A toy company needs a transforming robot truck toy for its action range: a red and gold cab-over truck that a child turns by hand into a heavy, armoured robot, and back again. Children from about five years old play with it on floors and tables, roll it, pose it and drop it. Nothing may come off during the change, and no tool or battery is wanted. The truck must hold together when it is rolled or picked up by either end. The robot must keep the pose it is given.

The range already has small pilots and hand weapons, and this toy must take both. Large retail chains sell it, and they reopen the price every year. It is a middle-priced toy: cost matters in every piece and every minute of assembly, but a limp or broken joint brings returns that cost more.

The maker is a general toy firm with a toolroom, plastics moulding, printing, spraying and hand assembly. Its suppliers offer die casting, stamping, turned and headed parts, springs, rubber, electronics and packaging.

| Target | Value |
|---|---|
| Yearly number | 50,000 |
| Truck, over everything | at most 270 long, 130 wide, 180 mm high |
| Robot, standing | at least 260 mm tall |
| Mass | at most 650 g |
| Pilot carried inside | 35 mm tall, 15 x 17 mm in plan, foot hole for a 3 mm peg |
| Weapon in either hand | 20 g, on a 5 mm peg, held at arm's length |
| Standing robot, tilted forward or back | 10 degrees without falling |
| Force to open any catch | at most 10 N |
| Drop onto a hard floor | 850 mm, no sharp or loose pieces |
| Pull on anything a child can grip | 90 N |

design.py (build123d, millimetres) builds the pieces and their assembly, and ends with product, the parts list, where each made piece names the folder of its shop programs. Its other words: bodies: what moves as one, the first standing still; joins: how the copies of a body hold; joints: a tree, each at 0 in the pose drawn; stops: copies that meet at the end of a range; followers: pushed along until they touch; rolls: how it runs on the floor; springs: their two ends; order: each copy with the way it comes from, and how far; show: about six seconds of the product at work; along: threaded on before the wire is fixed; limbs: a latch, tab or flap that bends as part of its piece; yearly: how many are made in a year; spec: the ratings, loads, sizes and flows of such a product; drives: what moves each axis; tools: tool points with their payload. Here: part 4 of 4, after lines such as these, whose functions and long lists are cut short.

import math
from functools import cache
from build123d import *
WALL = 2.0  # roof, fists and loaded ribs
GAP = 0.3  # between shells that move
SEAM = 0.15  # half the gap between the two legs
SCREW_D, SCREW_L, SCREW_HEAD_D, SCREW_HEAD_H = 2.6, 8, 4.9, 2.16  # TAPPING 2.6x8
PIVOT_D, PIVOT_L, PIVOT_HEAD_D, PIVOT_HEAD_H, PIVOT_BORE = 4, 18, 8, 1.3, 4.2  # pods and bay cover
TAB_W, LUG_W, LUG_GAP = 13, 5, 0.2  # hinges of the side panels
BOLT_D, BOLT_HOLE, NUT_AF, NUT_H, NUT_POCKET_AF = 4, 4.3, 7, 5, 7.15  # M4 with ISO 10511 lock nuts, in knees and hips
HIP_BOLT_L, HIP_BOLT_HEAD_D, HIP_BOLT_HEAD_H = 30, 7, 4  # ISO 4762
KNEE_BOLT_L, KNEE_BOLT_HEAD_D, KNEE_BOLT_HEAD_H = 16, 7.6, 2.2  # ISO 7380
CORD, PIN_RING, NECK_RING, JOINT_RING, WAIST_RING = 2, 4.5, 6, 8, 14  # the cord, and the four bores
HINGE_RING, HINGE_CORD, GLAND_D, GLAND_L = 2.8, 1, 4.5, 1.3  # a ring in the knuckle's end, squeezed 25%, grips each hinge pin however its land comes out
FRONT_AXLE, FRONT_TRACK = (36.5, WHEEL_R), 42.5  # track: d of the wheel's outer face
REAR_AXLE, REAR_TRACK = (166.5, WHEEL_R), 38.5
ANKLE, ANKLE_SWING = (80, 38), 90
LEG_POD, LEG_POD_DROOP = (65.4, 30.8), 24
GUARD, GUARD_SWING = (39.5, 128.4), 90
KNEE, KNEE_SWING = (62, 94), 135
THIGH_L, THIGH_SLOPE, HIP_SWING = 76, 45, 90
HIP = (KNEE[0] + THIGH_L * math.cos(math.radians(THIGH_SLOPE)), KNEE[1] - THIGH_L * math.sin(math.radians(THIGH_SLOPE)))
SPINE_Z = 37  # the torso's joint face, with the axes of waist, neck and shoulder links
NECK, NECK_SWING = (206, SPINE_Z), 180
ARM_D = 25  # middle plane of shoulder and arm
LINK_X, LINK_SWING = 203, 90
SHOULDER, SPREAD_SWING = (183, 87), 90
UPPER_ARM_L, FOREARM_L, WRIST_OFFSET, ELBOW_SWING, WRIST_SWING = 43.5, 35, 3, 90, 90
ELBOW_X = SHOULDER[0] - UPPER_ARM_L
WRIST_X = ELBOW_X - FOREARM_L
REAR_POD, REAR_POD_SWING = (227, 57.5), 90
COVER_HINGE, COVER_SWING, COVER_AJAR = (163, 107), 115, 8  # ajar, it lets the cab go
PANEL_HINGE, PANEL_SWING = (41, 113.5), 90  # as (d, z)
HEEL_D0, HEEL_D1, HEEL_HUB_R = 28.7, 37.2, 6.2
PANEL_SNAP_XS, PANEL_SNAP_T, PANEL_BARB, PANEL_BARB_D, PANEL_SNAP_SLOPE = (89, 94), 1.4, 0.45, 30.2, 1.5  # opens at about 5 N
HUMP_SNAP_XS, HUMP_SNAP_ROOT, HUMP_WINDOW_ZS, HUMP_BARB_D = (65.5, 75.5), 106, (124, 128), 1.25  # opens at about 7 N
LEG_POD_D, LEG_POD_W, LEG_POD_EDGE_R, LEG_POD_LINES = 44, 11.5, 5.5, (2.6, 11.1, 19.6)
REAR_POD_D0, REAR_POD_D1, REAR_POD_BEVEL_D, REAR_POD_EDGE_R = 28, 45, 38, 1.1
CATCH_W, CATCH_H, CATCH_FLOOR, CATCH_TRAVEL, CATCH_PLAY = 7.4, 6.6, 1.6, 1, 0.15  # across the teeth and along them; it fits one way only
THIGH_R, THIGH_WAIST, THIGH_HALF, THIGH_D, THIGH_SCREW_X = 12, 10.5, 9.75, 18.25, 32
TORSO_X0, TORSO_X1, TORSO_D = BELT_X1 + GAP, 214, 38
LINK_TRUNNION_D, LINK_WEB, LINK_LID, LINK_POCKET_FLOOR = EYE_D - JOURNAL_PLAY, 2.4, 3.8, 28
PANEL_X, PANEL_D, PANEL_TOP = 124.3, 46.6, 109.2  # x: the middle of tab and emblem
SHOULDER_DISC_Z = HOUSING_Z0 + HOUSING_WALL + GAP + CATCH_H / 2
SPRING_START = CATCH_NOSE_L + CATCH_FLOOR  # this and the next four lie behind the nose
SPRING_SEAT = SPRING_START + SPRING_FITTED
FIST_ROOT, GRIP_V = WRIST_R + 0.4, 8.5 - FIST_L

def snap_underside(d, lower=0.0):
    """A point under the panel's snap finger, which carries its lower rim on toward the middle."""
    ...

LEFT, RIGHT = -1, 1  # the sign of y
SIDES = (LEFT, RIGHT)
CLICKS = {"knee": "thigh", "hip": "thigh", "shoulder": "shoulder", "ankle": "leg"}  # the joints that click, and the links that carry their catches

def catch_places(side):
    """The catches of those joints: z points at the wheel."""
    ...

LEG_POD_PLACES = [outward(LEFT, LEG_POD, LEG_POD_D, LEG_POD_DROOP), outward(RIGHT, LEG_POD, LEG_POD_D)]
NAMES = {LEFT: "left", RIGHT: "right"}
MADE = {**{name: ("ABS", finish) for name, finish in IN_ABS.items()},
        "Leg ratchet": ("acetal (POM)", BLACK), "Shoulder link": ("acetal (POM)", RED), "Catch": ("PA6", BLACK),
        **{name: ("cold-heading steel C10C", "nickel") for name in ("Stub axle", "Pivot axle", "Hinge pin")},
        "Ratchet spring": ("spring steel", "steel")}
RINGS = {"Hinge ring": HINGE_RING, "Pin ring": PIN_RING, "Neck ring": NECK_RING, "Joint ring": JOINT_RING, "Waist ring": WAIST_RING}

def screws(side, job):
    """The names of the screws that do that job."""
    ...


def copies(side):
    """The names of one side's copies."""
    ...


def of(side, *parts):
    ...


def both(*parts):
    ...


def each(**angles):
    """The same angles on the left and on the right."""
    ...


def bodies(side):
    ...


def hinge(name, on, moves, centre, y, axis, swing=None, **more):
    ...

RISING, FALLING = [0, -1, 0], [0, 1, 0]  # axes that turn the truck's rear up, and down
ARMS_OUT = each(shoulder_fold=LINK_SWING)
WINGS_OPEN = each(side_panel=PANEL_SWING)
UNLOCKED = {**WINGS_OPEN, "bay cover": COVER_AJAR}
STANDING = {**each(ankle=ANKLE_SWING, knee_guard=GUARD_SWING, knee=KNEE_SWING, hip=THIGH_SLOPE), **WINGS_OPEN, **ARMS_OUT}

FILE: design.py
def joints(side):
    """One side's joints. The left leg stands still, so the tree runs up the left leg and down the right one."""
    c, s = copies(side), NAMES[side]
    knee_way = dict(holds_by=[c["knee catch"], c["knee ratchet"]], lifted=True, after={f"{s} knee guard": GUARD_SWING, f"{s} hip": HIP_SWING, **UNLOCKED})
    hip_way = dict(holds_by=[c["hip catch"], c["hip ratchet"]], lifted=True, after=UNLOCKED)
    y = side * THIGH_D
    legs = ([hinge("left knee", "left leg", "left thigh", KNEE, y, RISING, KNEE_SWING, **knee_way),
             hinge("left hip", "left thigh", "pelvis", HIP, y, FALLING, HIP_SWING, **hip_way)] if side == LEFT else
            [hinge("right hip", "pelvis", "right thigh", HIP, y, RISING, HIP_SWING, **hip_way),
             hinge("right knee", "right thigh", "right leg", KNEE, y, FALLING, KNEE_SWING, **knee_way)])
    waist = [hinge("waist", "pelvis", "torso", (TORSO_X0, SPINE_Z), 0, [1, 0, 0], holds_by=["Waist ring-1", "Chest-1"], after=STANDING),
             hinge("head fold", "torso", "head", NECK, 0, FALLING, NECK_SWING, holds_by=[c["neck ring"], "Chest-1"], after=ARMS_OUT),
             hinge("bay cover", "torso", "cover", COVER_HINGE, 0, FALLING, COVER_SWING, holds_by=[c["cover ring"], "Roof-1"],
                   after={**ARMS_OUT, **WINGS_OPEN})] if side == LEFT else []
    y = side * ARM_D
    catches = [{"name": f"{s} {joint} catch", "type": "slide", "on": f"{s} {link}", "moves": f"{s} {joint} catch",
                "at": list(place.position), "axis": list(-Plane(place).z_dir), "range": [0, CATCH_TRAVEL]}
               for (joint, link), place in zip(CLICKS.items(), catch_places(side))]
    return [*legs, *waist,
            hinge(f"{s} ankle", f"{s} leg", f"{s} heel", ANKLE, side * HEEL_D0, FALLING, ANKLE_SWING, holds_by=[c["ankle catch"], c["heel"]]),
            hinge(f"{s} knee guard", f"{s} leg", f"{s} guard", GUARD, side * LUG_W, RISING, GUARD_SWING, holds_by=[c["guard ring"], c["guard pin"]]),
            hinge(f"{s} leg pod", f"{s} leg", f"{s} leg pod", LEG_POD, side * LEG_POD_D, FALLING, holds_by=[c["leg pod ring"], c["cab shell"]], after=WINGS_OPEN),
            hinge(f"{s} front wheel", f"{s} leg", f"{s} front wheel", FRONT_AXLE, side * FRONT_TRACK, RISING),
            hinge(f"{s} rear wheel", "torso", f"{s} rear wheel", REAR_AXLE, side * REAR_TRACK, RISING),
            hinge(f"{s} side panel", "cover", f"{s} panel", (PANEL_X, PANEL_HINGE[1]), side * PANEL_HINGE[0],
                  [side, 0, 0], PANEL_SWING, holds_by=[c["panel ring"], c["panel pin"]]),
            hinge(f"{s} rear pod", "torso", f"{s} rear pod", REAR_POD, side * REAR_POD_D0, RISING,
                  REAR_POD_SWING, holds_by=[c["rear pod ring"], "Back-1"], after=ARMS_OUT),
            hinge(f"{s} shoulder fold", "torso", f"{s} link", (LINK_X, SPINE_Z), y, [-side, 0, 0],
                  LINK_SWING, holds_by=[c["link ring"], "Chest-1"], after=WINGS_OPEN),
            hinge(f"{s} shoulder swing", f"{s} link", f"{s} shoulder", (LINK_X, SHOULDER_DISC_Z), y, [0, 0, -side],
                  holds_by=[c["shoulder catch"], c["shoulder link"]], after=ARMS_OUT, lifted=True),
            hinge(f"{s} shoulder spread", f"{s} shoulder", f"{s} upper arm", SHOULDER, y, FALLING, SPREAD_SWING,
                  holds_by=[c["spread ring"], c["upper arm inner"]], after=ARMS_OUT),
            hinge(f"{s} elbow", f"{s} upper arm", f"{s} forearm", (ELBOW_X, SHOULDER[1]), y, [0, 0, -side], ELBOW_SWING,
                  holds_by=[c["elbow ring"], c["upper arm outer"]], after=ARMS_OUT, lifted=True),
            hinge(f"{s} wrist", f"{s} forearm", f"{s} fist", (WRIST_X, SHOULDER[1]), side * (ARM_D + WRIST_OFFSET),
                  [0, 0, -side], WRIST_SWING, holds_by=[c["wrist ring"], c["fist"]], after=ARMS_OUT),
            *catches]


def stops(side):
    c, s = copies(side), NAMES[side]
    ends = {"knee": (KNEE_SWING, ("thigh inner", "leg wall"), ("thigh outer", "cab shell")),
            "hip": (HIP_SWING, ("thigh inner", "pelvis"), ("thigh inner", "pelvis")),
            "ankle": (ANKLE_SWING, ("heel", "cab shell"), ("heel", "cab shell")), "knee guard": (GUARD_SWING, ("hump", "cab shell"), ("hump", "leg wall")),
            "side panel": (PANEL_SWING, ("side panel", "Roof-1"), ("side panel", "Roof-1")),
            "rear pod": (REAR_POD_SWING, ("rear pod", "Back-1"), ("rear pod", "Back-1")),
            "shoulder fold": (LINK_SWING, ("shoulder link", "Back-1"), ("shoulder link", "Chest-1")),
            "shoulder spread": (SPREAD_SWING, ("upper arm outer", "housing outer"), ("upper arm outer", "housing outer")),
            "elbow": (ELBOW_SWING, ("forearm top", "upper arm inner"), ("forearm top", "upper arm outer")),
            "wrist": (WRIST_SWING, ("fist", "forearm top"), ("fist", "forearm top"))}
    return [{"joint": f"{s} {joint}", "at": angle, "between": [c.get(name, name) for name in pair]}
            for joint, (swing, *meetings) in ends.items() for angle, pair in zip((0, swing), meetings)]


def joins(side):
    glued = [("windshield", "cab shell"), ("bumper", "cab shell"), ("shield", "cab shell"), ("fin", "hump"), ("leg muzzles", "leg pod"),
             ("rear muzzles", "rear pod"), ("dome", "housing outer"), ("emblem", "side panel")]
    knurled = [("front axle", "leg wall"), ("rear axle", "Chest-1"), ("leg pod axle", "leg pod"), ("rear pod axle", "rear pod"),
               ("cover axle", "Back-1"), ("guard pin", "hump"), ("panel pin", "Roof-1")]
    snapped = [("front hub", "front tyre"), ("rear hub", "rear tyre")]
    return [[*(copies(side).get(name, name) for name in pair), how]
            for how, joined in (("glue", glued), ("press", knurled), ("snap", snapped)) for pair in joined]


def springs(side):
    s = NAMES[side]
    return [{"copy": copies(side)[f"{joint} spring"], "from": [f"{s} {link}", list((place * Pos(0, 0, -SPRING_SEAT)).position)],
             "to": [f"{s} {joint} catch", list((place * Pos(0, 0, -SPRING_START)).position)]}
            for (joint, link), place in zip(CLICKS.items(), catch_places(side))]


def snaps(side):
    """The two snap fingers of one side, each with the piece that bends it."""
    c, s = copies(side), NAMES[side]

    def finger(name, piece, xs, ds, zs, root, swing):
        ys = sorted(side * d for d in ds)
        return {"name": f"{s} {name}", "of": c[piece], "box": [[xs[0] - GAP, ys[0], zs[0]], [xs[1] + GAP, ys[1], zs[1]]],
                "at": [sum(xs) / 2, side * root[0], root[1]], "axis": [-side, 0, 0], "range": [0, swing]}

    rim = snap_underside(PANEL_HINGE[0], -PANEL_SNAP_T / 2)
    return [(finger("guard snap", "leg wall", HUMP_SNAP_XS, (0, 5), (HUMP_SNAP_ROOT, 130), (SEAM + WALL / 2, HUMP_SNAP_ROOT), 3.5), c["hump"]),
            (finger("panel snap", "side panel", PANEL_SNAP_XS, (28, rim[0] - 0.1), (49.5, 53), rim, 4), c["cab shell"])]


def put(names, way=None, travel=30, **more):
    return {"put": names, **({"from": way, "travel": travel} if way else {}), **more}


UP, DOWN, AHEAD, BEHIND = [0, 0, 1], [0, 0, -1], [-1, 0, 0], [1, 0, 0]
OUT = {side: [0, side, 0] for side in SIDES}


def sub_assemblies(side):
    """One side's leg, shoulder with arm, side panel and rear pod, each built on the bench."""
    s, out, middle = NAMES[side], OUT[side], OUT[-side]
    pod = Plane(LEG_POD_PLACES[SIDES.index(side)])

    def group(name, *steps):
        return {"group": f"{s} {name}", "steps": list(steps)}

    def part(*parts):
        return of(side, *parts)

    catches = [group(f"{joint} catch", put(part(f"{joint} catch")), put(part(f"{joint} spring"), list(-Plane(place).z_dir)))
               for joint, place in zip(CLICKS, catch_places(side))]
    pivots = [group(f"{joint} pivot", put(part(f"{joint} axle")), put(part(f"{joint} ring"), way))
              for joint, way in (("leg pod", out), ("rear pod", out), ("cover", middle))]
    return [
        *catches, *pivots,
        group("thigh", put(part("thigh outer")), put([f"@{s} knee catch"], middle), put([f"@{s} hip catch"], middle),
              put(part("knee ratchet", "hip ratchet"), middle), put(part("thigh inner"), middle), put(screws(side, "thigh"), middle)),
        group("leg pod", put(part("leg pod")), put(part("leg muzzles"), path=[list(pod.x_dir * 0.95), list(pod.z_dir * -20)])),
        group("cab", put(part("cab shell")), put(part("windshield"), middle, 45), put(part("bumper"), AHEAD), put(part("shield"), AHEAD),
              put([f"@{s} leg pod pivot"], middle, 55), put([f"@{s} leg pod"], out), put([f"@{s} ankle catch"], middle, 45), put(part("heel"), middle, 45)),
        group("guard", put(part("hump")), put(part("fin"), UP)),
        group("leg", put(part("leg wall")), put(part("guard ring"), out), put([f"@{s} thigh"], out), put(part("knee nut"), out), put(part("knee bolt"), middle),
              put(["Lock nut-3" if side == LEFT else "Hip bolt-1"], out, 50),  # it lies in the hip's bore until the legs are joined
              put([f"@{s} cab"], out, 50), put(screws(side, "leg"), middle, 40), put([f"@{s} guard"], UP), put(part("guard pin"), middle),
              put(part("front tyre"), out), put(part("front axle"), out), put(part("front hub"), out)),
        group("forearm", put(part("forearm top")), put(part("elbow ring", "wrist ring"), DOWN)),
        group("arm", put(part("upper arm outer")), put(part("upper arm inner"), middle), put(screws(side, "upper arm"), middle),
              put([f"@{s} forearm"], UP), put(part("fist"), DOWN), put(part("forearm bottom"), DOWN), put(screws(side, "forearm"), DOWN)),
        group("link", put(part("shoulder link")), put(part("link ring"), [-side, 0, 0])),
        group("housing", put(part("housing inner")), put(part("spread ring"), out)),
        group("shoulder", put(part("housing outer")), put(part("dome"), out), put([f"@{s} shoulder catch"], middle), put([f"@{s} arm"], middle, 45),
              put([f"@{s} link"], middle, aside={copies(side)["shoulder catch"]: [-0.7, 0, 0]}),  # the teeth push the catch back as they pass
              put([f"@{s} housing"], middle), put(screws(side, "housing"), middle, 40)),
        group("panel", put(part("side panel")), put(part("emblem"), out), put(part("panel ring"), BEHIND)),
        group("rear pod", put(part("rear pod")), put(part("rear muzzles"), middle))]


def hanging(side):
    return [put([f"@{NAMES[side]} panel"], OUT[side]), put(of(side, "panel pin"), BEHIND, 60)]


def wing_raised(side):
    return {name: [0, side * 100, 0] for name in (*of(side, "side panel", "emblem"), f"{NAMES[side]} panel snap")}


def fitting(side):
    """What is hung on the back, before the chest closes it. The pod is pressed onto its axle from outside, with a block between the two heads."""
    s = NAMES[side]
    return [put([f"@{s} cover pivot"], OUT[side], 60, aside=wing_raised(side)),
            put([f"@{s} rear pod pivot"], path=[[0, -side * (PIVOT_L - 1), 0], [30, 0, 0]]), put([f"@{s} rear pod"], OUT[side]),
            put([f"@{s} shoulder"], path=[[0, 0, -LINK_TRUNNION_D / 2 - 0.2], [0, side * 70, 0]], aside=wing_raised(side))]


def rear_wheel(side):
    return [put(of(side, part), OUT[side]) for part in ("rear tyre", "rear axle", "rear hub")]


product = {
    "name": "Transforming robot truck toy",
    "yearly": 50000,
    "pieces": {**{name: {"folder": name.lower().replace(" ", "_"), "material": material, "finish": finish} for name, (material, finish) in MADE.items()},
               **{name: {"bought": f"ORING {bore}x{HINGE_CORD if bore == HINGE_RING else CORD}", "material": "rubber EPDM", "finish": "black rubber"}
                  for name, bore in RINGS.items()},
               "Screw": {"bought": f"TAPPING {SCREW_D}x{SCREW_L}"}, "Lock nut": {"bought": f"ISO10511 M{BOLT_D}"},
               "Hip bolt": {"bought": f"ISO4762 M{BOLT_D}x{HIP_BOLT_L}"}, "Knee bolt": {"bought": f"ISO7380 M{BOLT_D}x{KNEE_BOLT_L}"}},
    "bodies": {**bodies(LEFT), **bodies(RIGHT),
               "pelvis": ["Waist ring-1", *both("pelvis", "hip ratchet"), "Hip bolt-1", "Lock nut-3", *screws(0, "pelvis")],
               "torso": ["Chest-1", "Back-1", "Reactor-1", *both("rear axle", "cover axle", "cover ring"), *screws(LEFT, "torso"), *screws(RIGHT, "torso")],
               "head": ["Head front-1", "Head back-1", "Face plate-1", *both("neck ring"), *screws(0, "head")],
               "cover": ["Roof-1", *both("panel pin")]},
    "drives": [],  # every axis is moved by hand
    "tools": [{"on": copies(side)["fist"], "at": [WRIST_X, side * (ARM_D + WRIST_OFFSET + GRIP_V), SHOULDER[1]], "payload_kg": 0.02} for side in SIDES],
    "joins": [*joins(LEFT), *joins(RIGHT), ["Reactor-1", "Chest-1", "glue"], ["Face plate-1", "Head front-1", "glue"]],
    "joints": [*joints(LEFT), *joints(RIGHT)],
    "stops": [*stops(LEFT), *stops(RIGHT),
              {"joint": "head fold", "at": 0, "between": ["Head back-1", "Chest-1"]},
              {"joint": "head fold", "at": NECK_SWING, "between": ["Head front-1", "Chest-1"]},
              {"joint": "bay cover", "at": 0, "between": ["Roof-1", "Back-1"]}, {"joint": "bay cover", "at": COVER_SWING, "between": ["Roof-1", "Back-1"]}],
    "limbs": [limb for side in SIDES for limb, _ in snaps(side)],
    "followers": [*({"joint": f"{NAMES[side]} {joint} catch", "between": of(side, f"{joint} catch", wheel), "toward": -1}
                    for side in SIDES for joint, wheel in zip(CLICKS, ("knee ratchet", "hip ratchet", "shoulder link", "heel"))),
                  *({"joint": limb["name"], "between": [limb["name"], other], "toward": -1} for side in SIDES for limb, other in snaps(side))],
    "springs": [*springs(LEFT), *springs(RIGHT)],
    "rolls": {"along": AHEAD, "wheels": [[f"{NAMES[side]} {end} wheel", *of(side, f"{end} tyre")] for side in SIDES for end in ("front", "rear")]},
    "order": [*sub_assemblies(LEFT), *sub_assemblies(RIGHT),
              {"group": "legs", "steps": [put(["Pelvis left-1"]), put(["Pelvis right-1"], OUT[RIGHT]), put(screws(0, "pelvis"), OUT[RIGHT]),
                                          put(["Waist ring-1"], BEHIND),  # the ring is stretched over the flange
                                          *(put([f"@{NAMES[side]} leg"], OUT[side], 45) for side in SIDES)]},  # the heels are then swung down, and the hip bolt is tightened
              {"group": "cover", "steps": [put(["Roof-1"]), *hanging(LEFT), *hanging(RIGHT)]},
              {"group": "head", "steps": [put(["Head front-1"]), put(["Face plate-1"], UP), put(["Head back-1"], DOWN), put(screws(0, "head"), DOWN),
                                          *(put(of(side, "neck ring"), [0, side, 0]) for side in SIDES)]},
              {"group": "chest", "steps": [put(["Chest-1"]), put(["Reactor-1"], DOWN)]},
              put(["Back-1"]), put(["@cover"], UP, 70), *fitting(LEFT), *fitting(RIGHT), put(["@head"], DOWN),
              put(["@legs"], DOWN, 170, aside={**wing_raised(LEFT), **wing_raised(RIGHT)}), put(["@chest"], DOWN),
              put(screws(LEFT, "torso") + screws(RIGHT, "torso"), DOWN), *rear_wheel(LEFT), *rear_wheel(RIGHT)],
    "show": [{"move": {"roll": 80}, "seconds": 0.8},
             {"move": each(side_panel=PANEL_SWING, knee_guard=GUARD_SWING, ankle=ANKLE_SWING), "seconds": 0.6},
             {"move": {"bay cover": COVER_AJAR}, "seconds": 0.2},
             {"move": each(knee=90, hip=HIP_SWING, shoulder_fold=LINK_SWING), "seconds": 0.9},
             {"move": {**each(knee=120, hip=75, wrist=WRIST_SWING, rear_pod=REAR_POD_SWING), "head fold": NECK_SWING}, "seconds": 0.7},
             {"move": each(knee=KNEE_SWING, hip=THIGH_SLOPE, shoulder_spread=20), "seconds": 0.4},
             {"move": {"waist": 180, "left leg pod": LEG_POD_DROOP}, "seconds": 0.9},
             {"move": {**each(elbow=60, knee=120, hip=30), "bay cover": 45}, "seconds": 0.6},
             {"move": {"left shoulder swing": 90, "left elbow": 15, "right shoulder spread": 60, "right elbow": ELBOW_SWING, "bay cover": 0}, "seconds": 1}],
    "spec": {"size": [240, None, None], "grams": 500, "use": "toy", "drop_mm": 850},
}
